**Kick-off: butane torch head for notched-collar cartridges**

Cooks, campers and home plumbers already own 227 g butane cartridges. They want a hand blowtorch head that locks onto one and uses it as the handle, for searing, soldering, thawing and lighting grills. We plan 300,000 a year. It sells between the cheap and middle shelf, so every part and bench minute counts.

**Use**
- At least 1 kW with the cartridge at 2 bar gauge, adjustable down to a fifth of that. The setting must stay put unattended.
- The flame must hold in a breeze.
- One finger lights it, without matches or batteries, at 40 N at most wherever the finger pulls.
- If the control turns, it takes at most three turns from shut to its stop, cannot come out, and bears 0.3 N m against either end.
- The cartridge stays about upright in use.
- Parts the hand touches stay touchable through a ten-minute burn.
- Length up to 200 mm; mass up to 170 g without the cartridge.

**Strength**
- Gas parts hold 6 bar, for a cartridge at 50 °C.
- The flame end bears 50 N downwards.

**Cartridge (JIS S 2148 type)**
- It locks by hand within a quarter turn, seals before gas flows, and lasts 500 changes.
- Valve cup: mouth 24.6 mm, widening to 27 mm at 5 mm below its top edge, clear for 9 mm of depth.
- Central pedestal: 10.7 mm across. Pedestal and cup edge both stand 0.5 mm above the collar.
- Stem: 4 mm across, 6.2 mm above the pedestal, open when pressed 1.6 mm.
- Cup rim: 33 mm across. The collar's notch, outside it, is 8.5 mm wide and 6 mm deep.
- These are usual sizes. Gauge bought cartridges before tools are cut.

**Means**
We assemble and leak-test in house, with presses, machining and tube work. Regular suppliers cover plastics, castings, rubber, springs, sheet metal, plating, ceramics, fasteners and electrical parts.

# The design

**What the flame and the cartridge demand**

1. **Heat sets the jet.** At 2 bar gauge a 0.20 mm jet passes about 0.025 g/s of butane. At 45.7 MJ/kg that is 1.1 kW. A 0.18 mm jet has 0.81 of the area and gives only 0.9 kW.

2. **Load cases.** Gas parts see 6 bar. The flame end sits 121 mm ahead of the cartridge's axis, so 50 N there puts about 6 N m on the coupling. The control sees 0.3 N m at each end.

**Layout: keep liquid away from the jet**

3. **A leg, a barrel and a forward burner.** Gas rises from the stem through a vertical leg, passes a valve lying crosswise with its knob behind, and runs forward to a burner tilted 12 degrees up. A straight torch above the stem would be simpler, but the cartridge must lie down to aim it level, and liquid then reaches the jet.

4. **No preheat tube.** A coil in the flame would boil liquid and allow any position, at the price of another formed tube and gas joints in the heat. The brief keeps the cartridge upright, so I leave it out. The torch will flare if turned over, so its label must warn of that.

**Gripping a cup that is narrower at its mouth**

5. **Fingers that spread.** A rigid hook wide enough to hold under the crimp cannot enter the 24.6 mm mouth. The acetal coupling ring has four fingers with beads 24.5 mm across. Its tab sits in the collar's notch and holds it still while the head turns 45 degrees. Lobes on the inlet boss run behind the fingers and spread the beads to about 26.1 mm.

6. **The finger roots twist.** Windows of 72 degrees leave a narrow strip of plate at each root, which twists instead of the finger bending. Radii of 1.5 mm at the root's ends and 0.3 mm inside spread the strain. I still estimate about 4% at a tiny spot as the detent lets go, so slight set is possible. The lobes back the beads, so set would ease the detent and not the grip.

7. **Seal first, open second.** The stem has passed through a 3.5 mm rubber lip 0.8 mm before it meets the valve body's shoulder. The shoulder then presses it 1.7 mm with the ring in the middle of its 0.2 mm float. The cartridge's push can take up 0.1 mm of that, so a shoulder set for 1.6 mm in mid-float would leave only 1.5 mm.

**A flame set by a hundredth of a millimetre**

8. **Needle plus shoulder.** The jet's area is 0.031 mm². A flat valve on a 1 mm hole passes that at 0.01 mm of lift, 7 degrees on a 0.5 mm pitch. So a needle with 4 degrees of taper per side works in the seat's 1 mm bore, and its radial gap grows only 0.035 mm a turn. A flat shoulder behind it shuts on the acetal seat.

9. **What that costs.** From 20 to 80% of the flame still takes only about 80 degrees by estimate, and moulding scatter shifts where gas starts. The bore is held to ±0.03 mm.

10. **Ends of travel.** The seat ends closing. A spring pin across the barrel meets the spindle's collar after 1.25 mm, or 2.5 turns. The O-ring is squeezed 17%, and its drag helps the fine thread hold the setting.

**Mixing, holding and shielding the flame**

11. **Mixing tube.** Its 7 mm bore is 35 jet diameters and its 50 mm length is 7 bores. Two 6.5 mm air ports give 66 mm² against the bore's 38 mm². Six slots in the shells feed them.

12. **Flame holder.** Four 1.2 mm side holes feed a slow ring of flame round the nozzle, which holds the main flame's root. The nozzle ends 13 mm inside the tube's mouth, out of the wind.

13. **Stainless between flame and plastic.** The mixing tube has 11.8 mm² of metal and 37 mm free between its seats. For a 200 K difference it conducts 16 × 11.8e-6 / 0.037 × 200 = 1 W. Brass would carry about seven times that. The outer tube is 20 × 0.5 mm stainless, with a cordierite liner in ceramic felt at the mouth.

**Spark and trigger**

14. **Separate from the gas.** A trigger that also opened the valve would need a finger on it throughout, and the flame must stay set unattended. The trigger only pushes a bought piezo unit: 4.5 mm at 20 N. The spark jumps 3.2 mm from the electrode to the nozzle and returns through the metal gas parts.

15. **Pulling low on the spur.** This tips the trigger, so its tail runs under the igniter's shelf. Friction still raises the pull to an estimated 29 to 35 N.

**A housing round a branched gas train**

16. **Two halves.** A one-piece sleeve cannot pass over a leg, burner and barrel that point three ways. Two ABS shells with 1.7 mm walls close on the middle plane. Two screws hold them below, two pegs above, and lugs inside the burner tube hold the nose shut.

**How each family is made at 300,000 a year**

- **Shells, knob, trigger:** moulded ABS, with draft and hollow sections.
- **Coupling ring and valve seat:** moulded acetal. The ring's windows let the tool form the beads without slides.
- **Valve body, inlet boss, burner holder:** die-cast zinc. Passages are straight and open to outside faces. The body and burner holder are drilled and tapped in jigs; the boss's holes are cored.
- **Spindle, jet holder, flame holder:** turned brass. The spindle's needle, shoulder and seal groove are cut in one chucking, so they run true.
- **Tubes:** sawn from stock stainless. The burner tube is drilled, polished and curled at its mouth.
- **Stem seal:** compression-moulded NBR.
- **Bought:** jet (ordered proved at 6 bar), 40 micron filter, igniter with lead, ceramics, felt, O-rings, spring pin and screws.

**Order of assembly**

1. Press the seat into the valve body. Press the knob on the bare spindle, so that the force never reaches the seat. Add the O-ring, screw the spindle in and drive the stop pin.
2. Fit filter, O-ring and jet to the jet holder and screw it into the body.
3. Put the stem seal and ring on the boss, screw it to the flange and leak-test.
4. Press holder, mixing tube and flame holder together, cement in the electrode sleeve, and lock the burner on the jet holder. Cement in the lead's stripped end.
5. Lay igniter and trigger, then the gas train, in the far shell. Close with the near shell and two screws.
6. Push the wrapped liner into the burner tube and curl the mouth on the bench.
7. Slide the tube on, fit its screw, and test spark and flame.

**Check against the brief**

- **1 kW at 2 bar:** met by calculation, 1.1 kW. A cartridge chilled to 1 bar gives about 0.75 kW.
- **Down to a fifth:** to be tested; the useful band of the knob is narrow.
- **Setting stays put:** met; the thread's 1.6 degree lead angle cannot drive itself back, as friction of 0.15 holds up to 8.5 degrees.
- **Holds in a breeze:** to be tested.
- **Lighting:** no match or battery, met. The 40 N limit is to be tested; estimate 35 N at worst.
- **Three turns, captive:** met, 2.5 turns to the pin.
- **0.3 N m at either end:** to be tested. With friction of 0.15 in the thread alone it gives about 0.53 kN, or 45 MPa on the seat's face and 48 MPa at its foot.
- **Cartridge upright:** met; inverted use is excluded.
- **Touchable after ten minutes:** to be tested.
- **200 mm:** met, 177.6 mm shut and 179 mm with the knob fully out.
- **170 g:** to be weighed; estimate 144 g.
- **6 bar:** to be proved. Hoop stress at the nose's seal bore is only about 2 MPa.
- **50 N at the flame end:** to be tested. The tube sees about 26 MPa. The jet holder's 6.2 mm neck would see about 230 MPa if the shells carried nothing, so their grip on the burner matters. The ring's fingers and the boss's two M2 screws must also carry the 6 N m. Still to be worked out are the shells' share and the stress in fingers and screws.
- **Quarter turn by hand:** the angle is met, 45 degrees; the effort is to be tested.
- **Seals before gas flows:** met on the given cartridge sizes, by 0.8 mm.
- **Cup depth, pedestal and notch:** met on the same sizes. The boss reaches 8 mm into the 9 mm, its bore is 10.85 mm over the 10.7 mm pedestal, and the tab is 7.8 mm wide in the 8.5 mm notch. Bought cartridges must be gauged before tools are cut.
- **Stem pressed 1.6 mm:** missed, because the ring's beads are not yet fitted to real crimps. Once locked, the cartridge's push can take up the ring's float, which leaves 1.7 - 0.1 = 1.6 mm, and any slack of the beads under the crimp comes off that. Before release the beads' height and spread must be worked out from the crimps of bought cartridges so that they lock without slack; full opening is then to be tested on them. The model still lacks the fitted beads.
- **500 changes:** to be tested on first mouldings, because of the finger roots. The detent keeps the locked head from turning back, so if set eases it too far, the windows must grow to lengthen the twisting strips.
- **Cost:** not costed; parts and bench minutes have yet to be priced against the shelf.

design.py (build123d, millimetres) builds the pieces and their assembly, and ends with product, the parts list, where each made piece names the folder of its shop programs. Its other words: bodies: what moves as one, the first standing still; joins: how the copies of a body hold; joints: a tree, each at 0 in the pose drawn; holds_by: the pair that keeps a setting, or hand, or load; flexible: thin and springy; stops: copies that meet at the end of a range; followers: pushed along until they touch; cables: drawn only; order: each copy with the way it comes from, and how far; show: about six seconds of the product at work; stands: false if it is held, hung or bolted down; limbs: a latch, tab or flap that bends as part of its piece; yearly: how many are made in a year; spec: the ratings, loads, sizes and flows of such a product; tolerances: datums, sizes and fits that matter, by piece. Part 1 of 2:

FILE: design.py
"""Butane torch head for bayonet cartridges: needle valve, piezo trigger and twist-lock coupling."""
from functools import cache
from math import copysign, cos, radians, sin, tan

from build123d import *


# Layout. The cartridge's axis is Z and the spindle lies along X. Burner sizes are (u, w): u runs back along the tube from its rear end, w up.
TILT = 12
BURNER = Pos(-48, 0, 51.5) * Rot(0, TILT, 0)
BURNER_SIDE = Plane(BURNER * Plane.XZ.location)
VALVE_Z = 32
DRAFT, RIB_DRAFT = 1, 0.7
PLAY = 0.2  # between mouldings that slide
POINT = 1 / tan(radians(59))  # height of a drill's point over its radius

# Screws: thread, length, head diameter, head height
TUBE_SCREW = (2.5, 4, 5, 2.1)
LOCK_SCREW = (2.5, 5, 5, 2.1)
BOSS_SCREW = (2, 12, 3.5, 1.3)
SHELL_SCREW = (2, 8, 3.8, 1.66)  # deep in the wells; its point is drawn blunt
PIN_D, PIN_L, PIN_WALL, PIN_CHAMFER, PIN_SLOT = 2, 10, 0.4, 0.45, 0.24  # ISO 8752 spring pin
# O-rings: bore, cord
SPINDLE_SEAL, NOSE_SEAL = (3.2, 1), (6, 1.5)

# Shells. Rows: x, half width, bottom, top, fullness (2 is an ellipse)
SHELL_ROWS = [(-52, 11.3, 40.4, 63.4, 2), (-48, 11.4, 39.1, 63, 2), (-44, 11.5, 38.6, 62.5, 2), (-38, 11.7, 37, 61.8, 2.1), (-29, 12, 34.3, 60.8, 2.2),
              (-17, 12.5, 30.5, 59.4, 2.3), (-5, 13, 26, 58, 2.4), (4, 13, 22.5, 57, 2.4), (11, 13, 20.2, 56, 2.4), (16, 13, 19.2, 54.2, 2.4),
              (21, 12.8, 19, 51.2, 2.3), (28, 12.4, 19.5, 46.8, 2.2), (35, 11.8, 20.6, 42.4, 2)]
LEG_ROWS = [(11, 15.5, 13.5), (42, 14, 12)]  # z, half length, half width
LEG_X, LEG_BLEND, CHANNEL_BLEND = 0.5, 3, 1.5
WALL, RIB = 1.7, 1
SHELL_FRONT, SHELL_REAR, SHELL_EDGE = 0.6, 32.6, 1  # u, x, radius
CHANNEL_FRONT, CHANNEL_REAR, CHANNEL_BOTTOM, CHANNEL_HALF, CHANNEL_WEB = 22.6, 47, -25.2, 6.3, 6
VENT_AT, VENT_L, VENT_W, VENT_PITCH, VENT_EDGE = (14.3, 0.7), 10, 1.4, 4.3, 0.5
THROAT_W, THROAT = 2, [(3.2, 14.3), (4.2, 13.4), (7, 13.4), (14, 15)]  # w of its axis; u, radius: the hollow that leaves a bead under the nose
LABEL_AT, LABEL_L, LABEL_W, LABEL_DEEP = (35.5, 2), 20, 6, 0.3  # recess for the label
WELLS, WELL_D, WELL_FLOOR = [(-8.5, 21), (21.3, 23)], 4, 1.8
SCREW_HOLE_D, SCREW_HOLE_DEEP = 1.65, 6.8
PEGS, PEG_D, PEG_L, PEG_GRIP = [(-15, 56.5), (15, 51.5)], 2, 3, 0.08  # pressed into hexagonal holes, they hold the top seam shut
LUG_W, LUG_L = 6.4, 2.5  # a lug of each shell lies inside the burner tube, which so holds the nose shut
CRADLE_X = 20  # rib round the valve's barrel

# Trigger and igniter
TRIGGER_HALF, TRIGGER_WALL, TRIGGER_EDGE = 4.6, 1.2, 1.3
TRIGGER_FRONT, TRIGGER_REAR, TRIGGER_TOP, TRIGGER_BOTTOM = 7, 28, -7.2, -23.6
FINGER_ARC = [(TRIGGER_FRONT, -11.5), (10.7, -20), (7.2, -30.4)]
SPUR = [(13.9, -29.8), (16, TRIGGER_BOTTOM)]
RAIL_HALF, RAIL_T, RAIL_FRONT = 5.6, 1.2, 11
STROKE, OVERTRAVEL = 4.5, 1  # the igniter ends the stroke; the shells leave room beyond it, so that it always trips
IGNITER_W, IGNITER_CASE, IGNITER_PLUNGER, IGNITER_CAP_D = -15.5, 6, 4.4, 4.5
PLUNGER_U, CASE_U, CAP_U, PAD_U = 13, 23, 42, 47  # where each begins
IGNITER_RIBS = (TRIGGER_REAR + STROKE + OVERTRAVEL + RIB / 2, 39.5)
SHELF_W = IGNITER_W - (IGNITER_CASE + PLAY) / 2 - RIB  # underside of the igniter's shelf
TAIL_U, TAIL_TOP = 36, SHELF_W - PLAY  # the trigger's tail runs under the shelf, so that a pull on the spur doesn't cock it

# Coupling, for a JIS S 2148 cartridge: 1 inch valve cup (mouth 24.6, crimp 27 across and 5 deep), 4 mm stem and notched collar.
RING_R, RIM_R, RIM_Z, PLATE_Z, RING_TOP = 19.5, 17.4, 7.5, 10.1, 11.9
PEDESTAL_D, PEDESTAL_Z, CAN_STEM_H, STEM_PRESS = 10.7, RIM_Z + 0.5, 6.2, 1.7  # pressed so far in the ring's mid-float, of which the cartridge's push can take up 0.1
SHOULDER_Z = PEDESTAL_Z + CAN_STEM_H - STEM_PRESS
BOSS_MOUTH, BOSS_BORE, BOSS_BORE_DEEP, STEM_HOLE = PEDESTAL_D + 0.4, PEDESTAL_D + 0.15, PEDESTAL_Z + 0.3, 4.3
LOBE_ANGLE, LOCK_TURN = 55, 45
CAM_ANGLES = (-71, -45, -21, -12, 2, 16)  # flank, ramp and land of one lobe
CAM_FACE, CAM_TOP = (9.2, 9.4, 9.7, 11.5, 11.5, 11.5), (9, 9.1, 9.3, 9.75, 9.75, 9.75)
CAM_H, NECK_R = 10, 8.9
TEETH, TOOTH_SPAN = [(90, 6.1), (270, 7.3)], 24  # angle, radius: they end the ring's turn, and are unequal so that it fits one way only
DOWELS, DOWEL_R, DOWEL_D, DOWEL_H = (35, 240), 6.8, 2, 1.5  # angles: they centre the boss on the flange, one way only
FLANGE_Z, FLANGE_D = 12, 22
BOSS_SCREW_R, BOSS_WELL_D, BOSS_WELL_DEEP = 8, 3.7, 3.5
MARK_D, MARK_DEEP = 3.6, 0.2  # ejector marks
FINGER_IN, FINGER_OUT, FINGER_TIP, FINGER_SPAN, FINGER_TAPER = 9.9, 11.1, 0.8, 50, 0.3
BEAD_R, BEAD_Z, WINDOW_R, WINDOW_SPAN = 12.25, (2.3, 3.6, 4.5), 13.6, 72  # locked, the beads spread from 24.5 to 26.1 across
ROOT_END_R, ROOT_IN_R = 1.5, 0.3  # radii at a finger's root, which twists at every turn; the inner one clears the lobes
DETENT = [(10.3, 16.9), (9.8, 18.8), (9.8, 21.5), (10.3, 24.8), (10.6, 21)]  # radius, angle: a rib inside each finger, whose steep flank drops behind its lobe
TAB_R, TAB_T, TAB_W, TAB_Z, TAB_STEP = 19, 4.2, 7.8, 2.5, 0.3

# Valve: gas starts at three quarters of a turn, is half on at 330 degrees and full on at two turns
BARREL_D, BARREL_MOUTH, BARREL_END, LEG_D = 10, 8, 30, 8
PASSAGE_D, CROSS_D, SEAL_BORE = 2.5, 3, 5
SEAT_X, SEAT_BORE, SEAT_WALL, SEAT_HEAD_D, SEAT_LEAD_IN, SEAT_GRIP = 6.2, 1, 1.2, 4.6, 0.3, 0.08
SEAT_BORE_TOL, SEAT_SKIRT_TOL = 0.03, 0.04  # each way, as moulded
SPINDLE_D, SPINDLE_PITCH, SPINDLE_TURNS = 6, 0.5, 2.5
CHAMBER_X, TAP_X, THREAD_END = 2.6, 14.6, 22.7
FLOOR_X, CROSS_X = CHAMBER_X - POINT * (SEAL_BORE - 0.2 - CROSS_D) / 2, 0.5
MOUTH_X = THREAD_END + POINT * (BARREL_MOUTH - SPINDLE_D) / 2
POCKET_D, POCKET_DEEP = 8.4, FLANGE_Z - CAM_H
STEM_SEAL_D, STEM_SEAL_H, STEM_SEAL_LIP, STEM_SEAL_TOP = 8, 2.4, 3.5, 0.7  # clamped by its rim
ARM_FROM, ARM_ANGLE, ARM_L = (9.3, 0, VALVE_Z + 2), 25, 19
ARM = Plane(ARM_FROM, x_dir=(0, 1, 0), z_dir=(-cos(radians(ARM_ANGLE)), 0, sin(radians(ARM_ANGLE))))
NOSE_U, NOSE_D, NOSE_DEEP, NOSE_THREAD, NOSE_PITCH, NOSE_SEAL_D, NOSE_SEAL_L = 30, 12, 13, 8, 0.75, 8.5, 2
NOSE_TAP, NOSE_TAP_DRILL, NOSE_LEAD_IN = NOSE_DEEP - 1.2, 7.2, 0.4
NEEDLE_ANGLE, NEEDLE_GRIP, NEEDLE_L, NEEDLE_POINT, SHUT_D = 4, 0.04, 0.9, 0.3, 4.2  # the taper meters in every bore that the mould and the seat's press fit leave, and is tight in it when shut
NEEDLE_TIP = SEAT_X - SEAT_LEAD_IN - NEEDLE_L - NEEDLE_POINT
LAND_D, LAND_X, GROOVE_X, GROOVE_D, GROOVE_W = 4.9, 9.8, 10.7, 3.35, 1.3
THREAD_X, RELIEF_D, STEM_D, KNURL_X, SPINDLE_END = 15.4, 5.2, 4.5, 32, 40
COLLAR_X, COLLAR_D, COLLAR_L = THREAD_END + GROOVE_W, 7.5, 1.5
STOP_X, STOP_Z = COLLAR_X + COLLAR_L + SPINDLE_TURNS * SPINDLE_PITCH + PIN_D / 2, VALVE_Z + (STEM_D + PIN_D) / 2 + 0.1
KNURL_DEEP = 0.15  # the knurl raises crests as high as this, and is drawn plain

# Knob
KNOB_X, KNOB_L, KNOB_WALL = 33.5, 21.4, 2  # clear of the shells, so that the needle always reaches its seat
KNOB_ARC = [(2.4, 11.7), (12, 10.7), (KNOB_L, 7)]
KNOB_BEAD_R, KNOB_TIP_R = 12.3, 3
FLUTES, FLUTE_R, FLUTE_DEEP = 7, 2.4, 0.7
PIP, PIP_ANGLE = (2.4, 0.7, 0.6), 2.5 * 360 / FLUTES  # index mark between two flutes
HUB_D, HUB_X, HUB_GRIP = 8.2, 31, 0.02  # the knurl's crests bite into the bore, which is hardly stretched

# Burner
TUBE_D, TUBE_WALL, TUBE_L, LIP_R, OUTLET_D = 20, 0.5, 74.5, 1.5, 17.5
TUBE_SCREW_U, TUBE_HOLE = -4.4, 2.7
JET_U, HEX_U, HEX_AF, JET_HOLDER_END = 20, 27, 10, 40.5
JET_D, JET_PITCH, JET_DEEP, JET_AF, JET_HEX, JET_FEED, JET_BORE = 5, 0.8, 4, 6, 3, 2.2, 0.2  # about 1.1 kW of butane at 2 bar
NECK_D, JET_TAP, JET_DRILL = 6.2, 5.5, 7.5
LOCK_U, LOCK_GROOVE_D, LOCK_GROOVE_W, LOCK_RIB_TOP = 23.5, 7.1, 3, 8.2
FILTER_D, FILTER_L, FILTER_GRIP = 4, 3, 0.08
DRUM_D, DRUM_AF, DRUM_FRONT, DRUM_REAR = 18.9, 15.6, -8, 2.6  # the shells' lugs lie on its flats and keep the burner from turning
SOCKET_D, SLEEVE_D, PORT_U, PORT_D = 10.2, 11.2, 12.5, 6.5
MIX_D, MIX_BORE, MIX_L, MIX_SEAT_L, MIX_GRIP = 8, 7, 50, 6.5, 0.08  # more than the drawn tube scatters; its thin wall gives, and spares the hubs
MIX_U, HOLDER_BORE = DRUM_FRONT + MIX_SEAT_L - MIX_L, MIX_D - MIX_GRIP
SPIGOT_D = HOLDER_BORE - 0.04
FLAME_D, FLAME_T, FLAME_HUB_D = 18.6, 2, 10.4
FLAME_U, FLAME_L = MIX_U - FLAME_T, FLAME_T + MIX_SEAT_L
HEAD_D, HEAD_L, NOZZLE_D, NOZZLE_L, FLAME_CHAMBER = 9.2, 4, 7, 8, -2.3  # lengths ahead of the flame holder's rim
MAIN_PORT_D, PILOTS, PILOT_PORT_D, PILOT_X = 5.2, 4, 1.2, -1.5
LINER_U, LINER_D, LINER_BORE, LINER_L, WRAP_T, WRAP_L = -54.2, 18.4, 17, 18, 0.4, 16
ELECTRODE_R, ELECTRODE_ANGLE, CERAMIC_D, CERAMIC_OUT = 6.9, -35, 3, 6  # the spark jumps 3.2 to the nozzle's lip
ELECTRODE_HOLE, CERAMIC_END = CERAMIC_D + 0.1, DRUM_REAR - FLAME_U  # from the flame holder's rim
LEAD_D, WIRE_D, LEAD_IN = 1.2, 0.5, 15  # the lead's insulation ends this far inside the ceramic
ELECTRODE = Rot(ELECTRODE_ANGLE, 0, 0) * Pos(0, 0, ELECTRODE_R)

LOW = (Align.CENTER, Align.CENTER, Align.MIN)


def polar(r, angle):
    return r * cos(radians(angle)), r * sin(radians(angle))


def round_body(*points, axis=Axis.X):
    """A solid of revolution through (station, radius) points; the outline closes along the axis."""
    points = [(points[0][0], 0), *points, (points[-1][0], 0)]
    with BuildPart() as body:
        with BuildSketch(Plane.XZ if axis == Axis.X else Plane.ZX):
            Polygon(*dict.fromkeys(points), align=None)
        revolve(axis=axis)
    return body.part


def sector(r, start, end):
    with BuildSketch() as face:
        with BuildLine():
            arc = CenterArc((0, 0), r, start, end - start)
            Polyline(arc @ 1, (0, 0), arc @ 0)
        make_face()
    return face.sketch


def beside(u, w):
    """A burner point as (x, z)."""
    at = (BURNER * Pos(u, 0, w)).position
    return at.X, at.Z


@cache
def shell_barrel(inset):
    """The housing's flowing barrel, from the tube to the knob."""
    with BuildPart() as barrel:
        for x, half, bottom, top, n in SHELL_ROWS:
            full = [[copysign(abs(v) ** (2 / n), v) for v in polar(1, angle * 22.5)] for angle in range(16)]
            with BuildSketch(Plane.YZ.offset(x)):
                with BuildLine():
                    Spline([((half - inset) * y, (top + bottom) / 2 + ((top - bottom) / 2 - inset) * z) for y, z in full], periodic=True)
                make_face()
        loft()
    return barrel.part


@cache
def shell_body(inset=0):
    """The near half of the housing as a solid, or what lies inset inside it."""
    with BuildPart() as body:
        for z, length, half in LEG_ROWS:
            with BuildSketch(Plane.XY.offset(z)), Locations((LEG_X, 0)):
                Ellipse(half - inset, length - inset, rotation=90)
        loft()
        add(shell_barrel(inset))
        fillet(body.edges(Select.NEW), LEG_BLEND + inset)
        if inset < WALL:
            add(trigger_channel(inset))
        if not inset:
            fillet(body.edges(Select.NEW), CHANNEL_BLEND)
        with BuildSketch(Plane.XZ):  # nose, foot and tail
            Polygon(beside(SHELL_FRONT + inset, 20), beside(SHELL_FRONT + inset, -20), (-40, FLANGE_Z + inset), (SHELL_REAR - inset, FLANGE_Z + inset), (SHELL_REAR - inset, 70), align=None)
        extrude(amount=20, taper=DRAFT, mode=Mode.INTERSECT)
        if not inset:
            rims = body.edges().filter_by(lambda e: e.center().Y < -5).sort_by(Axis.X)
            fillet([rims[0], rims[-1]], SHELL_EDGE)
    return body.part


def trigger_channel(inset):
    """The box under the barrel into which the trigger slides."""
    front, bottom, top = CHANNEL_FRONT + inset, CHANNEL_BOTTOM + inset, FINGER_ARC[0][1] + 1.3 + inset
    with BuildPart() as channel:
        with BuildSketch(Plane.XZ) as side:
            Polygon((front - CHANNEL_WEB - 1, top), (front, top), (front, bottom), (CHANNEL_REAR, bottom), (CHANNEL_REAR, top + 4), (front - CHANNEL_WEB - 1, top + 4), align=None)
            fillet(side.vertices().sort_by_distance((front, top))[0], CHANNEL_WEB)
        extrude(amount=CHANNEL_HALF - inset, taper=DRAFT)
        fillet(channel.edges().group_by(Axis.Y)[0].sort_by(Axis.Z)[0], WALL - inset)
        mirror(about=Plane.XZ)
    return BURNER * channel.part


def trigger_way():
    """Room for the trigger and the igniter; its front end stops the trigger's return."""
    with BuildPart() as way:
        with BuildSketch(BURNER_SIDE):
            Polygon((TRIGGER_FRONT, TRIGGER_BOTTOM - PLAY), (CAP_U + 1, TRIGGER_BOTTOM - PLAY), (CAP_U + 1, TRIGGER_TOP + 2), (TRIGGER_FRONT, TRIGGER_TOP + 2), align=None)
        extrude(amount=TRIGGER_HALF + PLAY, taper=DRAFT)
    return way.part


def shell_seats():
    """Room for the burner's drum, the valve's flange and barrel, and the knob's hub."""
    with BuildPart() as drum:
        add(round_body((-LUG_L - 1, DRUM_D / 2 + 0.1), (DRUM_REAR + 1, DRUM_D / 2 + 0.1)))
        Box(DRUM_D, DRUM_AF + PLAY, 2 * DRUM_D, mode=Mode.INTERSECT)
    return [BURNER * drum.part,
            round_body((FLANGE_Z - 1, FLANGE_D / 2 + 0.1), (FLANGE_Z + 3, FLANGE_D / 2 + 0.1), axis=Axis.Z),
            Pos(0, 0, VALVE_Z) * round_body((CRADLE_X - 2, BARREL_D / 2 + 0.1), (SHELL_REAR + 1, BARREL_D / 2 + 0.1))]


def nose_lug():
    with BuildPart() as lug:
        add(round_body((-LUG_L, DRUM_D / 2 - 0.3), (0.8 - LUG_L, DRUM_D / 2), (SHELL_FRONT + WALL / 2, DRUM_D / 2)))
        with Locations((0, -DRUM_D / 2, 0)):
            Box(DRUM_D, DRUM_D - DRUM_AF, LUG_W, mode=Mode.INTERSECT)
    return BURNER * lug.part


def nose_throat():
    with BuildPart() as throat:
        with BuildSketch(Plane.XY):
            Polygon(*THROAT, (THROAT[-1][0], 18), (THROAT[0][0], 18), align=None)
        revolve(axis=Axis.X, revolution_arc=80)
    return BURNER * Pos(0, 0, THROAT_W) * Rot(200, 0, 0) * throat.part


def shell_frame(boss_d, post_d):
    """Bosses, peg posts, cradle ribs and the igniter's shelf."""
    with BuildPart() as frame:
        with BuildSketch(Plane.XZ):
            with Locations(WELLS):
                Circle(boss_d / 2)
            with Locations(PEGS):
                Circle(post_d / 2)
            with Locations((CRADLE_X, VALVE_Z + 1)):
                Rectangle(RIB, 18)
        extrude(amount=15, taper=-RIB_DRAFT)
        with BuildSketch(BURNER_SIDE):
            with Locations([(u, SHELF_W) for u in IGNITER_RIBS]):
                Rectangle(RIB, 10, align=(Align.CENTER, Align.MIN))
            with Locations((IGNITER_RIBS[0], SHELF_W)):
                Rectangle(IGNITER_RIBS[1] - IGNITER_RIBS[0], RIB, align=Align.MIN)
        extrude(amount=15, taper=-RIB_DRAFT)
        with BuildSketch(BURNER_SIDE):
            with Locations(((CASE_U + CAP_U) / 2, IGNITER_W)):
                Rectangle(CAP_U - CASE_U, IGNITER_CASE + PLAY)
        extrude(amount=(IGNITER_CASE + PLAY) / 2, mode=Mode.SUBTRACT)
        add(shell_body(WALL / 2), mode=Mode.INTERSECT)
    return frame.part


def half_shell(boss_d, post_d):
    """What both shells share, built on the near side."""
    with BuildPart() as rails:  # the groove for the trigger's rail
        with BuildSketch(BURNER_SIDE):
            with Locations(((RAIL_FRONT + IGNITER_RIBS[0]) / 2 - 1, TRIGGER_TOP - RAIL_T / 2)), GridLocations(0, RAIL_T + 2 * PLAY + RIB, 1, 2):
                Rectangle(IGNITER_RIBS[0] - RAIL_FRONT + 2, RIB)
        extrude(amount=15, taper=-RIB_DRAFT)
        add(shell_body(WALL / 2), mode=Mode.INTERSECT)
    with BuildPart() as recess:
        with BuildSketch(BURNER_SIDE), Locations(LABEL_AT):
            Rectangle(LABEL_L, LABEL_W)
        extrude(amount=15)
        add(shell_barrel(LABEL_DEEP), mode=Mode.SUBTRACT)
    with BuildPart() as shell:
        add(shell_body())
        add(air_slots(), mode=Mode.SUBTRACT)
        fillet(shell.edges(Select.NEW).filter_by(lambda e: e.center().Y < -8), VENT_EDGE)
        add([shell_body(WALL), recess.part, nose_throat()], mode=Mode.SUBTRACT)
        add([rails.part, nose_lug()])
        add(trigger_way(), mode=Mode.SUBTRACT)
        add(shell_frame(boss_d, post_d))
        add(shell_seats(), mode=Mode.SUBTRACT)
    return shell.part


def air_slots():
    with BuildPart() as slots:
        with BuildSketch(BURNER_SIDE.offset(6)), Locations(VENT_AT), GridLocations(0, VENT_PITCH, 1, 3):
            SlotOverall(VENT_L, VENT_W)
        extrude(amount=8, taper=-3 * DRAFT)
    return slots.part


def screw_wells():
    with BuildPart() as wells:
        with BuildSketch(Plane.XZ.offset(WELL_FLOOR)), Locations(WELLS):
            Circle(WELL_D / 2)
        extrude(amount=13, taper=-RIB_DRAFT)
        with BuildSketch(Plane.XZ), Locations(WELLS):
            Circle(SHELL_SCREW[0] / 2 + 0.15)
        extrude(amount=WELL_FLOOR)
    return wells.part


def make_near_shell():
    with BuildPart() as shell:
        add(half_shell(WELL_D + 2.2, 1.5 * PEG_D))
        add(screw_wells(), mode=Mode.SUBTRACT)
        with BuildSketch(Plane.XZ), Locations(PEGS):
            Circle(PEG_D / 2)
        extrude(amount=-PEG_L)
        chamfer(shell.edges().group_by(Axis.Y)[-1], 0.3)
    return shell.part


def make_far_shell():
    """Its slots and recess mirror the near shell's."""
    with BuildPart() as shell:
        add(mirror(half_shell(2.5 * SHELL_SCREW[0], 2 * PEG_D), Plane.XZ, mode=Mode.PRIVATE))
        with BuildSketch(Plane.XZ), Locations(WELLS):
            Circle(SCREW_HOLE_D / 2)
        extrude(amount=-SCREW_HOLE_DEEP, taper=RIB_DRAFT, mode=Mode.SUBTRACT)
        with BuildSketch(Plane.XZ), Locations(PEGS):
            RegularPolygon((PEG_D - PEG_GRIP) / 2, 6, major_radius=False)
        extrude(amount=-PEG_L - 0.5, mode=Mode.SUBTRACT)
    return shell.part

def trigger_pockets():
    """Hollows in the trigger's back and spur; the igniter's plunger bears on the floor."""
    half, top, bottom = TRIGGER_HALF - TRIGGER_WALL, TRIGGER_TOP - TRIGGER_WALL, TRIGGER_BOTTOM + TRIGGER_WALL
    with BuildPart() as pockets:
        with BuildSketch(Plane.YZ.offset(TAIL_U)):
            with Locations((0, (top + bottom) / 2)):
                RectangleRounded(2 * half, top - bottom, 0.6)
        extrude(amount=PLUNGER_U - TAIL_U, taper=RIB_DRAFT)
        with BuildSketch(Plane.YZ.offset(PLUNGER_U)):
            with Locations((0, top - 2.2)):
                RectangleRounded(2 * half - 0.8, 3.6, 0.6)
        extrude(amount=-3.5, taper=DRAFT)
        with BuildSketch(Plane.YZ.offset(SPUR[1][0] + 1)):
            with Locations((0, TRIGGER_BOTTOM - 2.3)):
                RectangleRounded(2 * half - 0.8, 3.6, 0.6)
        extrude(amount=-4.6, taper=DRAFT)
    return pockets.part


def make_trigger():
    with BuildPart() as trigger:
        with BuildSketch(Plane.XZ) as side:
            with BuildLine():
                ThreePointArc(*FINGER_ARC)
                Polyline(FINGER_ARC[-1], *SPUR, (TAIL_U, TRIGGER_BOTTOM), (TAIL_U, TAIL_TOP), (TRIGGER_REAR, TAIL_TOP), (TRIGGER_REAR, TRIGGER_TOP), (TRIGGER_FRONT, TRIGGER_TOP), FINGER_ARC[0])
            make_face()
            fillet(side.vertices().sort_by(Axis.Y)[0], 1.8)
        extrude(amount=TRIGGER_HALF, taper=DRAFT)
        fillet(trigger.edges().group_by(Axis.Y)[0].filter_by(lambda e: e.center().Z < FINGER_ARC[0][1] and e.center().X < TRIGGER_REAR - 1), TRIGGER_EDGE)
        with BuildSketch(Plane.XZ), Locations(((RAIL_FRONT + TRIGGER_REAR - 1) / 2, TRIGGER_TOP - RAIL_T / 2)):
            Rectangle(TRIGGER_REAR - 1 - RAIL_FRONT, RAIL_T)
        extrude(amount=RAIL_HALF, taper=DRAFT)
        mirror(about=Plane.XZ)
        add(trigger_pockets(), mode=Mode.SUBTRACT)
    return trigger.part


def make_knob():
    (x0, r0), (x1, r1), (x2, r2) = KNOB_ARC
    hub, lift = HUB_X - KNOB_X, FLUTE_R - FLUTE_DEEP
    with BuildPart() as flute:
        with BuildLine(Plane.XZ) as path:
            ThreePointArc((x0 - 0.1, r0 + lift), (x1, r1 + lift), (x2 + 2, r2 - 1 + lift))
        with BuildSketch(Plane(path.line @ 0, z_dir=path.line % 0)):
            Circle(FLUTE_R)
        sweep()
        fillet(flute.edges().sort_by(Axis.X)[0], 0.9 * FLUTE_R)
    with BuildPart() as knob:
        with BuildSketch(Plane.XZ) as side:
            with BuildLine():
                ThreePointArc(*KNOB_ARC)
                Polyline((x2, r2), (x2, 0), (0, 0), (0, r0))
                ThreePointArc((0, r0), (x0 / 2, KNOB_BEAD_R), (x0, r0))
            make_face()
            fillet(side.vertices().sort_by_distance((x2, r2))[0], KNOB_TIP_R)
        revolve(axis=Axis.X)
        add([Rot(k * 360 / FLUTES, 0, 0) * flute.part for k in range(FLUTES)], mode=Mode.SUBTRACT)
        with Locations(Rot(PIP_ANGLE, 0, 0) * Pos(x0, 0, r0)):
            Box(*PIP)
        add(round_body((0, r0 - KNOB_WALL + 0.3), (x1, r1 - KNOB_WALL - 0.2), (x2 - KNOB_WALL, r2 - KNOB_WALL + 0.5)), mode=Mode.SUBTRACT)
        add(round_body((hub, HUB_D / 2 - 0.2), (x2 - 1, HUB_D / 2 + 0.1)))
        bore, end = (STEM_D - HUB_GRIP) / 2, SPINDLE_END - KNOB_X
        add(round_body((hub, bore + 0.3), (hub + 1, bore), (end, bore), (end, bore - 0.3), (x2 - KNOB_WALL, bore - 0.5)), mode=Mode.SUBTRACT)
    return knob.part


def boss_holes():
    """The bore for the cartridge's pedestal and stem, two screw wells and two ejector marks."""
    r, stem, well = BOSS_BORE / 2, STEM_HOLE / 2, BOSS_WELL_D / 2
    with BuildPart() as holes:
        add(round_body((0, BOSS_MOUTH / 2), (BOSS_BORE_DEEP - 0.4, r), (BOSS_BORE_DEEP, r - 0.4), (BOSS_BORE_DEEP, stem + 0.6), (BOSS_BORE_DEEP + 0.6, stem + 0.05), (CAM_H, stem), axis=Axis.Z))
        with PolarLocations(BOSS_SCREW_R, 2):
            add(round_body((0, well), (BOSS_WELL_DEEP, well - 0.06), (BOSS_WELL_DEEP, 1.25), (CAM_H, 1.1), axis=Axis.Z))
        with PolarLocations(BOSS_SCREW_R, 2, 90):
            Cylinder(MARK_D / 2, MARK_DEEP, align=LOW)
    return holes.part


def tooth(angle, r, turn=0):
    """One of the ring's stop teeth, or the room that it sweeps in a turn."""
    with BuildSketch() as face:
        add(sector(NECK_R + 2 * PLAY, angle - TOOTH_SPAN / 2, angle + TOOTH_SPAN / 2 + turn))
        Circle(r, mode=Mode.SUBTRACT)
    return face.sketch


def make_inlet_boss():
    """The lobes lie on X and Y; those on X carry the screws."""
    with BuildPart() as boss:
        for z, radii in ((0, CAM_FACE), (CAM_H, CAM_TOP)):
            with BuildSketch(Plane.XY.offset(z)):
                with BuildLine():
                    for turn in range(0, 360, 90):
                        p = [polar(r, a + turn) for r, a in zip(radii, CAM_ANGLES)]
                        ThreePointArc(p[:3])
                        Line(p[2:4])
                        ThreePointArc(p[3:])
                        Line(p[-1], polar(radii[0], CAM_ANGLES[0] + turn + 90))
                make_face()
        loft(ruled=True)
        with BuildSketch(Plane.XY.offset(CAM_H)):  # neck for the ring, with the stem seal's pocket
            Circle(NECK_R)
            Circle(POCKET_D / 2, mode=Mode.SUBTRACT)
            add([tooth(angle, r - PLAY, LOCK_TURN) for angle, r in TEETH], mode=Mode.SUBTRACT)
            with PolarLocations(NECK_R, 2):
                SlotCenterToCenter(2 * (NECK_R - BOSS_SCREW_R), BOSS_SCREW[0] + 0.6, mode=Mode.SUBTRACT)
        extrude(amount=FLANGE_Z - CAM_H)
        with Locations([(*polar(DOWEL_R, angle), FLANGE_Z) for angle in DOWELS]):
            Cone(DOWEL_D / 2, DOWEL_D / 2 - 0.05, DOWEL_H, align=LOW)
        add(boss_holes(), mode=Mode.SUBTRACT)
    return boss.part


def ring_windows():
    """Openings in the plate, through which the beads' shoulders are moulded; they also let the fingers' roots give."""
    with BuildPart() as window:
        with BuildSketch(Plane.XZ):
            Polygon((FINGER_OUT, BEAD_Z[2]), (BEAD_R, BEAD_Z[1]), (WINDOW_R, BEAD_Z[1]), (WINDOW_R + 0.2, RING_TOP), (FINGER_OUT - 0.15, RING_TOP), align=None)
        revolve(axis=Axis.Z, revolution_arc=WINDOW_SPAN)
    return [Rot(0, 0, turn - WINDOW_SPAN / 2) * window.part for turn in range(0, 360, 90)]


def tab_hollow():
    with BuildPart() as hollow:
        with BuildSketch(Plane.XY.offset(TAB_Z)), PolarLocations(TAB_R, 1, -45):
            RectangleRounded(TAB_T - 2, TAB_W - 2.4, 0.6)
        extrude(amount=PLATE_Z - TAB_Z, taper=DRAFT)
    return hollow.part


def make_coupling_ring():
    """The fingers lie on X and Y. A twist runs the boss's lobes behind them and wedges their beads under the cup's crimp; the plate at each root then bears on its lobe."""
    with BuildPart() as gap:
        with BuildSketch(Plane.XZ), Locations((NECK_R, 0)):
            Rectangle(WINDOW_R - NECK_R, PLATE_Z, align=Align.MIN)
        revolve(axis=Axis.Z, revolution_arc=90 - FINGER_SPAN)
        fillet(gap.edges().filter_by(GeomType.LINE).group_by(Axis.Z)[-1], ROOT_END_R)
    with BuildPart() as fingers:
        with BuildSketch(Plane.XZ) as side:
            Polygon((FINGER_IN + FINGER_TAPER, FINGER_TIP), (FINGER_OUT - 0.2, FINGER_TIP), (BEAD_R - 0.3, BEAD_Z[0]), (BEAD_R, BEAD_Z[1]), (FINGER_OUT, BEAD_Z[2]),
                    (FINGER_OUT, RING_TOP), (NECK_R + PLAY, RING_TOP), (NECK_R + PLAY, PLATE_Z), (FINGER_IN, PLATE_Z), align=None)
            fillet(side.vertices().sort_by_distance((FINGER_IN, PLATE_Z))[0], ROOT_IN_R)
        revolve(axis=Axis.Z)
        with PolarLocations(0, 4, FINGER_SPAN / 2):
            add(gap.part, mode=Mode.SUBTRACT)
    with BuildPart() as ring:
        with BuildSketch(Plane.XZ) as dish:
            Polygon((NECK_R + PLAY, PLATE_Z), (RIM_R - 0.1, PLATE_Z), (RIM_R, RIM_Z), (RING_R, RIM_Z), (RING_R - 0.1, RING_TOP), (NECK_R + PLAY, RING_TOP), align=None)
            fillet([dish.vertices().sort_by_distance(corner)[0] for corner in ((RIM_R, PLATE_Z), (RIM_R, RIM_Z), (RING_R, RING_TOP))], 0.4)
        revolve(axis=Axis.Z)
        add(fingers.part)
        with BuildSketch(Plane.XY.offset(PLATE_Z)), PolarLocations(0, 4):
            Polygon(*[polar(r, angle) for r, angle in DETENT[::-1]], align=None)
        extrude(amount=FINGER_TIP - PLATE_Z, taper=RIB_DRAFT)
        add(ring_windows(), mode=Mode.SUBTRACT)
        with BuildSketch(Plane.XY.offset(PLATE_Z)):
            add([tooth(angle + LOCK_TURN, r) for angle, r in TEETH])
        extrude(amount=RING_TOP - PLATE_Z)
        with Locations((0, 0, PLATE_Z)), PolarLocations(WINDOW_R, 4, 45):
            Cylinder(MARK_D / 2, MARK_DEEP, align=LOW, mode=Mode.SUBTRACT)
        for width, end in ((TAB_W, TAB_Z), (TAB_W - 2 * TAB_STEP, RING_TOP)):  # tab for the collar's notch, stepped at the rim
            with BuildSketch(Plane.XY.offset(RIM_Z)), PolarLocations(TAB_R, 1, -45):
                RectangleRounded(TAB_T, width, 1.2)
            extrude(amount=end - RIM_Z, taper=DRAFT)
        add(tab_hollow(), mode=Mode.SUBTRACT)
    return ring.part


def flange_sockets():
    """The shoulder that presses the cartridge's stem down, and the holes for the boss's dowels."""
    with BuildPart() as sockets:
        add(round_body((FLANGE_Z, STEM_HOLE / 2 + 0.2), (SHOULDER_Z, STEM_HOLE / 2), axis=Axis.Z))
        with Locations([(*polar(DOWEL_R, LOBE_ANGLE + angle), FLANGE_Z) for angle in DOWELS]):
            Cone(DOWEL_D / 2 + 0.07, DOWEL_D / 2, DOWEL_H + 0.4, align=LOW)
    return sockets.part


def valve_casting():
    """Flange, leg, barrel, arm and nose."""
    leg, nose_top = LEG_D / 2, beside(NOSE_U, NOSE_D / 2)
    with BuildPart() as body:
        add(round_body((FLANGE_Z, FLANGE_D / 2), (FLANGE_Z + 3, FLANGE_D / 2), (FLANGE_Z + 4.5, leg + 1.2), (FLANGE_Z + 6, leg), (VALVE_Z + leg, leg), axis=Axis.Z))
        add(Pos(0, 0, VALVE_Z) * round_body((1, leg - 1), (CHAMBER_X + 2.5, BARREL_D / 2), (BARREL_END, BARREL_D / 2)))
        with Locations(ARM.offset(-2)):
            Cylinder(leg - 0.1, ARM_L + 2, align=LOW)
        add(BURNER * round_body((NOSE_U, NOSE_D / 2), (NOSE_U + NOSE_DEEP, NOSE_D / 2), (NOSE_U + NOSE_DEEP + 4, 1.5)))
        add(BURNER * Pos(0, 0, IGNITER_W) * round_body((PAD_U, IGNITER_CAP_D / 2), (PAD_U + 5, IGNITER_CAP_D / 2)))
        with BuildSketch(Plane.XZ), Locations((STOP_X, STOP_Z)):  # boss for the stop pin
            Circle(BARREL_END - STOP_X - 0.05)
        extrude(amount=PIN_L / 2, both=True, taper=DRAFT)
        with BuildSketch(Plane.XZ):  # web
            Polygon((0, FLANGE_Z + 2), (FLANGE_D / 2 - 2, FLANGE_Z + 2), (0, VALVE_Z - 5), align=None)
            with Locations((nose_top[0] + 3, nose_top[1] - 1.4)):  # pad for the gate
                Rectangle(5, 3)
        extrude(amount=1, both=True)
        add(flange_sockets(), mode=Mode.SUBTRACT)
    return body.part


def make_valve_body():
    cross, seal, tap, nose = CROSS_D / 2, SEAL_BORE / 2, (SPINDLE_D - SPINDLE_PITCH) / 2, NOSE_TAP_DRILL / 2
    with BuildPart() as body:
        add(valve_casting())
        add(round_body((FLANGE_Z, PASSAGE_D / 2), (VALVE_Z + 1, PASSAGE_D / 2), (VALVE_Z + 1 + POINT * PASSAGE_D / 2, 0), axis=Axis.Z), mode=Mode.SUBTRACT)
        add(Pos(0, 0, VALVE_Z) * round_body((CROSS_X - POINT * cross, 0), (CROSS_X, cross), (FLOOR_X, cross), (CHAMBER_X, seal - 0.1), (CHAMBER_X + 0.5, seal - 0.1), (CHAMBER_X + 0.5, seal),
                                            (TAP_X - 1.2, seal), (TAP_X - 1, tap), (TAP_X, tap),
                                            (TAP_X, SPINDLE_D / 2), (THREAD_END, SPINDLE_D / 2), (MOUTH_X, BARREL_MOUTH / 2), (BARREL_END, BARREL_MOUTH / 2)), mode=Mode.SUBTRACT)
        add(BURNER * Pos(NOSE_U, 0, 0) * round_body((0, NOSE_SEAL_D / 2 + NOSE_LEAD_IN), (NOSE_LEAD_IN, NOSE_SEAL_D / 2), (NOSE_SEAL_L, NOSE_SEAL_D / 2), (NOSE_SEAL_L + 0.15, NOSE_THREAD / 2),
                                                    (NOSE_TAP, NOSE_THREAD / 2), (NOSE_TAP, nose), (NOSE_DEEP, nose), (NOSE_DEEP + POINT * nose, 0)), mode=Mode.SUBTRACT)
        add(ARM * round_body((-POINT * cross, 0), (0, cross), (ARM_L, cross), axis=Axis.Z), mode=Mode.SUBTRACT)
        with Locations(Plane.XZ), Locations((STOP_X, STOP_Z)):
            Hole(PIN_D / 2)
        with Locations((0, 0, FLANGE_Z)), PolarLocations(BOSS_SCREW_R, 2, LOBE_ANGLE):
            Cylinder(BOSS_SCREW[0] / 2, 6, align=LOW, mode=Mode.SUBTRACT)
    return body.part


def seat_hollow():
    return round_body((FLOOR_X, CROSS_D / 2), (SEAT_X - SEAT_WALL - 0.6, CROSS_D / 2 - 0.3), (SEAT_X - SEAT_WALL, SEAT_BORE / 2), (SEAT_X - SEAT_LEAD_IN, SEAT_BORE / 2), (SEAT_X, SEAT_BORE / 2 + SEAT_LEAD_IN))


def make_valve_seat():
    """Soft seat, pressed onto the barrel's floor. The needle meters in its bore, and the spindle's shoulder shuts on its face."""
    skirt, head = (SEAL_BORE + SEAT_GRIP) / 2, SEAT_HEAD_D / 2
    with BuildPart() as seat:
        add(round_body((FLOOR_X, CROSS_D / 2), (CHAMBER_X, SEAL_BORE / 2 - 0.1), (CHAMBER_X + 0.5, SEAL_BORE / 2 - 0.1), (CHAMBER_X + 0.8, skirt), (SEAT_X - SEAT_WALL + 0.3, skirt), (SEAT_X - SEAT_WALL + 0.5, head), (SEAT_X, head)))
        add(seat_hollow(), mode=Mode.SUBTRACT)
    return seat.part


def spindle_outline():
    """(x, radius) from the needle's point back: metering taper, the shoulder that shuts, seal groove, thread, and the collar that meets the stop pin."""
    slope, needle, land, thread, stem = tan(radians(NEEDLE_ANGLE)), (SEAT_BORE + NEEDLE_GRIP) / 2, LAND_D / 2, SPINDLE_D / 2, STEM_D / 2
    return [(NEEDLE_TIP, needle - slope * NEEDLE_L - NEEDLE_POINT), (NEEDLE_TIP + NEEDLE_POINT, needle - slope * NEEDLE_L), (SEAT_X, needle + slope * SEAT_LEAD_IN),
            (SEAT_X, SHUT_D / 2), (LAND_X - 0.6, SHUT_D / 2), (LAND_X, land),
            (GROOVE_X, land), (GROOVE_X, GROOVE_D / 2), (GROOVE_X + GROOVE_W, GROOVE_D / 2), (GROOVE_X + GROOVE_W, land), (THREAD_X, land), (THREAD_X + thread - land, thread),
            (THREAD_END, thread), (THREAD_END, RELIEF_D / 2), (COLLAR_X, RELIEF_D / 2), (COLLAR_X, COLLAR_D / 2),
            (COLLAR_X + COLLAR_L, COLLAR_D / 2), (COLLAR_X + COLLAR_L, stem), (SPINDLE_END - 0.4, stem), (SPINDLE_END, stem - 0.4)]


def make_spindle():
    return round_body(*spindle_outline())


def make_jet_holder():
    """Spigot for the burner, hexagon, seal neck, thread and the filter's seat."""
    spigot, groove, neck, thread, tap = SPIGOT_D / 2, LOCK_GROOVE_D / 2, NECK_D / 2, NOSE_THREAD / 2, (JET_D - JET_PITCH) / 2
    a, b, c = LOCK_U - LOCK_GROOVE_W / 2, LOCK_U + LOCK_GROOVE_W / 2, NOSE_U + NOSE_SEAL_L
    with BuildPart() as holder:
        add(round_body((JET_U, spigot - 0.2), (JET_U + 0.2, spigot), (a, spigot), (a, groove), (b, groove), (b, spigot), (HEX_U, spigot), (NOSE_U, neck), (c, neck), (c, thread), (JET_HOLDER_END - 0.5, thread), (JET_HOLDER_END, thread - 0.5)))
        with BuildSketch(Plane.YZ.offset(HEX_U)):
            RegularPolygon(HEX_AF / 2, 6, major_radius=False)
        extrude(amount=NOSE_U - HEX_U)
        add(round_body((JET_U, JET_D / 2), (JET_U + JET_TAP, JET_D / 2), (JET_U + JET_TAP, tap), (JET_U + JET_DRILL, tap), (JET_U + JET_DRILL + POINT * (tap - PASSAGE_D / 2), PASSAGE_D / 2), (JET_HOLDER_END, PASSAGE_D / 2)), mode=Mode.SUBTRACT)
        add(round_body((JET_HOLDER_END - FILTER_L, (FILTER_D - FILTER_GRIP) / 2), (JET_HOLDER_END, (FILTER_D - FILTER_GRIP) / 2)), mode=Mode.SUBTRACT)
    return holder.part


def make_filter():
    """Porous plug that keeps dirt from the jet."""
    return round_body((0, FILTER_D / 2), (FILTER_L, FILTER_D / 2))


def holder_casting():
    """Sleeve, drum and three fins that carry the tube."""
    with BuildPart() as holder:
        add(round_body((DRUM_FRONT, SOCKET_D / 2), (0, SOCKET_D / 2 + 0.15), (0, DRUM_D / 2), (DRUM_REAR, DRUM_D / 2), (DRUM_REAR, SLEEVE_D / 2 + 0.3), (HEX_U, SLEEVE_D / 2)))
        Box(3 * HEX_U, DRUM_AF, 2 * DRUM_D, mode=Mode.INTERSECT)
        with BuildSketch(Plane.YZ):
            with Locations((0, -DRUM_D / 2)):
                Rectangle(2 * TUBE_SCREW[0] + 0.4, DRUM_D / 2)
            with PolarLocations(DRUM_D / 2, 2, 30, 240):
                Rectangle(DRUM_D / 2, 2.2)
            Circle(DRUM_D / 2, mode=Mode.INTERSECT)
        extrude(amount=DRUM_FRONT, taper=RIB_DRAFT)
        with BuildSketch(Plane.YZ.offset(DRUM_REAR)), Locations((0, LOCK_RIB_TOP - 2)):  # rib for the lock screw
            RectangleRounded(2 * LOCK_SCREW[0] + 0.4, 4, 0.8)
        extrude(amount=HEX_U - DRUM_REAR, taper=RIB_DRAFT)
        fillet(holder.faces().filter_by_position(Axis.X, DRUM_REAR - 0.01, DRUM_REAR + 0.01)[0].inner_wires()[0].edges(), 0.4)
    return holder.part

def make_burner_holder():
    """One reamed bore takes the mixing tube and the jet holder, so that the jet blows along the tube's axis."""
    bore = HOLDER_BORE / 2
    with BuildPart() as holder:
        add(holder_casting())
        add(round_body((DRUM_FRONT, bore + 0.3), (DRUM_FRONT + 0.3, bore), (HEX_U, bore)), mode=Mode.SUBTRACT)
        with Locations(Plane.XZ), Locations((PORT_U, 0)):
            Hole(PORT_D / 2)
        with Locations((LOCK_U, 0, 0)):
            Cylinder(LOCK_SCREW[0] / 2, DRUM_D, align=LOW, mode=Mode.SUBTRACT)
        with Locations((TUBE_SCREW_U, 0, -DRUM_D)):
            Cylinder(TUBE_SCREW[0] / 2, DRUM_D, align=LOW, mode=Mode.SUBTRACT)
        add(ELECTRODE * round_body((0, ELECTRODE_HOLE / 2), (DRUM_REAR, ELECTRODE_HOLE / 2), (DRUM_REAR + POINT * ELECTRODE_HOLE / 2, 0)), mode=Mode.SUBTRACT)
    return holder.part


def make_mixing_tube():
    """A plain length of drawn tube, pressed into both holders."""
    with BuildPart() as tube:
        with BuildSketch(Plane.YZ):
            Circle(MIX_D / 2)
            Circle(MIX_BORE / 2, mode=Mode.SUBTRACT)
        extrude(amount=MIX_L)
    return tube.part


def make_flame_holder():
    """Radial pilot holes meter a seventh of the mixture into the sheltered ring round the nozzle, where it slows to 0.3 m/s and holds the main flame's root."""
    seat, chamber, port = HOLDER_BORE / 2, MIX_BORE / 2, MAIN_PORT_D / 2
    with BuildPart() as holder:
        add(round_body((-NOZZLE_L, NOZZLE_D / 2), (-HEAD_L, NOZZLE_D / 2), (-HEAD_L, HEAD_D / 2), (0, HEAD_D / 2), (0, FLAME_D / 2), (FLAME_T, FLAME_D / 2), (FLAME_T, FLAME_HUB_D / 2), (FLAME_L, FLAME_HUB_D / 2)))
        add(round_body((-NOZZLE_L, port), (FLAME_CHAMBER - POINT * (chamber - port), port), (FLAME_CHAMBER, chamber), (FLAME_T, chamber), (FLAME_T, seat), (FLAME_L - 0.5, seat), (FLAME_L, seat + 0.2)), mode=Mode.SUBTRACT)
        with Locations([Rot(k * 360 / PILOTS, 0, 0) * Pos(PILOT_X, 0, 0) for k in range(PILOTS)]):
            Cylinder(PILOT_PORT_D / 2, HEAD_D, align=LOW, mode=Mode.SUBTRACT)
        add(ELECTRODE * round_body((0, ELECTRODE_HOLE / 2), (FLAME_T, ELECTRODE_HOLE / 2)), mode=Mode.SUBTRACT)
    return holder.part


def make_burner_tube():
    r = TUBE_D / 2
    with BuildPart() as tube:
        with BuildSketch(Plane.XZ):
            with Locations((-TUBE_L / 2 + LIP_R, 0)):
                RectangleRounded(TUBE_L + 2 * LIP_R, TUBE_D, LIP_R)
                RectangleRounded(TUBE_L + 2 * LIP_R - 2 * TUBE_WALL, TUBE_D - 2 * TUBE_WALL, LIP_R - TUBE_WALL, mode=Mode.SUBTRACT)
            Polygon((0, OUTLET_D / 2), (0, r), (-TUBE_L, r), (-TUBE_L, OUTLET_D / 2), align=None, mode=Mode.INTERSECT)
        revolve(axis=Axis.X)
        with Locations((TUBE_SCREW_U, 0, -r)):
            Hole(TUBE_HOLE / 2, 2)
    return tube.part


def make_liner():
    """Ceramic sleeve that shields the mouth and keeps the spark off the tube."""
    with BuildPart() as liner:
        with BuildSketch(Plane.YZ):
            Circle(LINER_D / 2)
            Circle(LINER_BORE / 2, mode=Mode.SUBTRACT)
        extrude(amount=-LINER_L)
    return liner.part


def make_liner_wrap():
    """Squeezed by a quarter, it grips and cushions the liner, which touches no metal."""
    with BuildPart() as wrap:
        with BuildSketch(Plane.YZ.offset((WRAP_L - LINER_L) / 2)):
            Circle(LINER_D / 2 + WRAP_T)
            Circle(LINER_D / 2, mode=Mode.SUBTRACT)
        extrude(amount=-WRAP_L)
    return wrap.part


def make_electrode_sleeve():
    """Insulates the wire through the burner holder and the flame holder; its counterbore takes the lead's insulation."""
    wire, lead, step = WIRE_D / 2 + 0.05, LEAD_D / 2 + 0.05, CERAMIC_END - LEAD_IN
    with BuildPart() as sleeve:
        add(round_body((-CERAMIC_OUT, CERAMIC_D / 2), (CERAMIC_END, CERAMIC_D / 2)))
        add(round_body((-CERAMIC_OUT, wire), (step - 1, wire), (step, lead), (CERAMIC_END, lead)), mode=Mode.SUBTRACT)
    return sleeve.part


def make_electrode_wire():
    """The stripped end of the igniter's own lead, so that the high-voltage path has no joint."""
    return round_body((-NOZZLE_L, WIRE_D / 2), (CERAMIC_END - LEAD_IN, WIRE_D / 2))


def make_igniter_case():
    """The igniter's own spring returns the trigger; its cap bears and earths on the valve body."""
    with BuildPart() as case:
        with BuildSketch(Plane.YZ.offset(CASE_U)):
            RectangleRounded(IGNITER_CASE, IGNITER_CASE, 0.5)
        extrude(amount=CAP_U - CASE_U)
        with BuildSketch(Plane.YZ.offset(CASE_U)):
            Rectangle(IGNITER_PLUNGER + 0.1, IGNITER_PLUNGER + 0.1)
        extrude(amount=3 + STROKE, mode=Mode.SUBTRACT)
    return case.part


def make_igniter_plunger():
    with BuildPart() as plunger:
        with BuildSketch(Plane.YZ.offset(PLUNGER_U)):
            Rectangle(IGNITER_PLUNGER, IGNITER_PLUNGER)
        extrude(amount=CASE_U + 3 - PLUNGER_U)
    return plunger.part


def make_igniter_cap():
    return round_body((CAP_U, IGNITER_CAP_D / 2), (PAD_U, IGNITER_CAP_D / 2))


def make_jet():
    """The hexagon seals metal to metal on the holder's face."""
    top = JET_HEX + 1
    with BuildPart() as jet:
        add(round_body((-JET_DEEP, JET_D / 2 - 0.4), (0.4 - JET_DEEP, JET_D / 2), (JET_HEX, JET_D / 2), (top, 0.3 * JET_AF), axis=Axis.Z))
        with BuildSketch():
            RegularPolygon(JET_AF / 2, 6, major_radius=False)
        extrude(amount=JET_HEX)
        add(round_body((-JET_DEEP, JET_FEED / 2), (top - 1.8, JET_FEED / 2), (top - 0.8, JET_BORE / 2), (top, JET_BORE / 2), axis=Axis.Z), mode=Mode.SUBTRACT)
    return jet.part


def make_screw(d, length, head_d, head_h):
    """Pan head with a cross recess."""
    with BuildPart() as screw:
        Cylinder(head_d / 2, head_h, align=LOW)
        fillet(screw.edges().sort_by(Axis.Z)[-1], 0.55 * head_h)
        add(round_body((-length, 0.38 * d), (0.12 * d - length, d / 2), (0, d / 2), axis=Axis.Z))
        with BuildSketch(Plane.XZ):
            Polygon((-0.27 * head_d, head_h), (-0.06 * head_d, 0.3 * head_h), (0.06 * head_d, 0.3 * head_h), (0.27 * head_d, head_h), align=None)
        slot = extrude(amount=0.11 * d, both=True, mode=Mode.SUBTRACT)
        add(Rot(0, 0, 90) * slot, mode=Mode.SUBTRACT)
    return screw.part


def make_stop_pin():
    """The slot lies in the line of the load."""
    with BuildPart() as pin:
        Cylinder(PIN_D / 2, PIN_L)
        chamfer(pin.edges().filter_by(GeomType.CIRCLE), PIN_CHAMFER, PIN_WALL / 2)
        Hole(PIN_D / 2 - PIN_WALL)
        with Locations((PIN_D / 2, 0)):
            Box(PIN_D, PIN_SLOT, PIN_L, mode=Mode.SUBTRACT)
    return pin.part


def make_stem_seal():
    """The lip points into the gas, whose pressure tightens it on the stem."""
    rim, lip, top = STEM_SEAL_D / 2, STEM_SEAL_LIP / 2, STEM_SEAL_H / 2
    with BuildPart() as seal:
        with BuildSketch(Plane.XZ):
            Polygon((rim, -top), (rim, top), (rim - 1, top), (rim - 1.2, 0.2), (lip + 0.6, STEM_SEAL_TOP), (lip, STEM_SEAL_TOP), (lip, 0.2), (rim - 1, -top), align=None)
        revolve(axis=Axis.Z)
    return seal.part


def make_o_ring(bore, cord):
    with BuildPart() as ring:
        Torus((bore + cord) / 2, cord / 2)
    return ring.part


VALVE, IGNITER, LOBES = Pos(0, 0, VALVE_Z), BURNER * Pos(0, 0, IGNITER_W), Rot(0, 0, LOBE_ANGLE)
RING, SPARK = Rot(0, 0, LOBE_ANGLE - 45), BURNER * Pos(FLAME_U, 0, 0) * ELECTRODE

if __name__ == "__main__":
    assembly = Compound(children=[
        Pos(0, 0, 0) * make_near_shell(),  # Near shell-1
        Pos(0, 0, 0) * make_far_shell(),  # Far shell-1
        *[Pos(x, -WELL_FLOOR, z) * Rot(90, 0, 0) * make_screw(*SHELL_SCREW) for x, z in WELLS],  # Shell screw
        Pos(0, 0, 0) * make_valve_body(),  # Valve body-1
        VALVE * make_valve_seat(),  # Valve seat-1
        VALVE * make_spindle(),  # Spindle-1
        VALVE * Pos(GROOVE_X + GROOVE_W / 2, 0, 0) * Rot(0, 90, 0) * make_o_ring(*SPINDLE_SEAL),  # Spindle seal-1
        Pos(STOP_X, 0, STOP_Z) * Rot(90, 0, 0) * make_stop_pin(),  # Stop pin-1
        VALVE * Pos(KNOB_X, 0, 0) * make_knob(),  # Knob-1
        LOBES * make_inlet_boss(),  # Inlet boss-1
        RING * make_coupling_ring(),  # Coupling ring-1
        Pos(0, 0, FLANGE_Z - POCKET_DEEP / 2) * make_stem_seal(),  # Stem seal-1
        *[LOBES * Pos(r, 0, BOSS_WELL_DEEP) * Rot(180, 0, 0) * make_screw(*BOSS_SCREW) for r in (BOSS_SCREW_R, -BOSS_SCREW_R)],  # Boss screw
        BURNER * make_jet_holder(),  # Jet holder-1
        BURNER * Pos(JET_HOLDER_END - FILTER_L, 0, 0) * make_filter(),  # Filter-1
        BURNER * Pos(NOSE_U + NOSE_SEAL_L / 2, 0, 0) * Rot(0, 90, 0) * make_o_ring(*NOSE_SEAL),  # Nose seal-1
        BURNER * Pos(JET_U, 0, 0) * Rot(0, -90, 0) * make_jet(),  # Jet-1
        BURNER * make_burner_holder(),  # Burner holder-1
        BURNER * Pos(LOCK_U, 0, LOCK_GROOVE_D / 2 + LOCK_SCREW[1]) * make_screw(*LOCK_SCREW),  # Lock screw-1
        BURNER * Pos(MIX_U, 0, 0) * make_mixing_tube(),  # Mixing tube-1
        BURNER * Pos(FLAME_U, 0, 0) * make_flame_holder(),  # Flame holder-1
        BURNER * Pos(LINER_U, 0, 0) * make_liner(),  # Liner-1
        BURNER * Pos(LINER_U, 0, 0) * make_liner_wrap(),  # Liner wrap-1
        BURNER * make_burner_tube(),  # Burner tube-1
        BURNER * Pos(TUBE_SCREW_U, 0, -TUBE_D / 2) * Rot(180, 0, 0) * make_screw(*TUBE_SCREW),  # Tube screw-1
        SPARK * make_electrode_sleeve(),  # Electrode sleeve-1
        SPARK * make_electrode_wire(),  # Electrode wire-1
        BURNER * make_trigger(),  # Trigger-1
        IGNITER * make_igniter_case(),  # Igniter case-1
        IGNITER * make_igniter_plunger(),  # Igniter plunger-1
        IGNITER * make_igniter_cap(),  # Igniter cap-1
    ])


def at(u, y=0, w=0):
    """A burner point in the product's frame."""
    return [round(v, 3) for v in (BURNER * Pos(u, y, w)).position]


def made(folder, material, finish, **more):
    return {"folder": folder, "material": material, "finish": finish, **more}


def thread(male, d, pitch, start, end):
    return {"male": male, "d": d, "pitch": pitch, "from": start, "to": end}
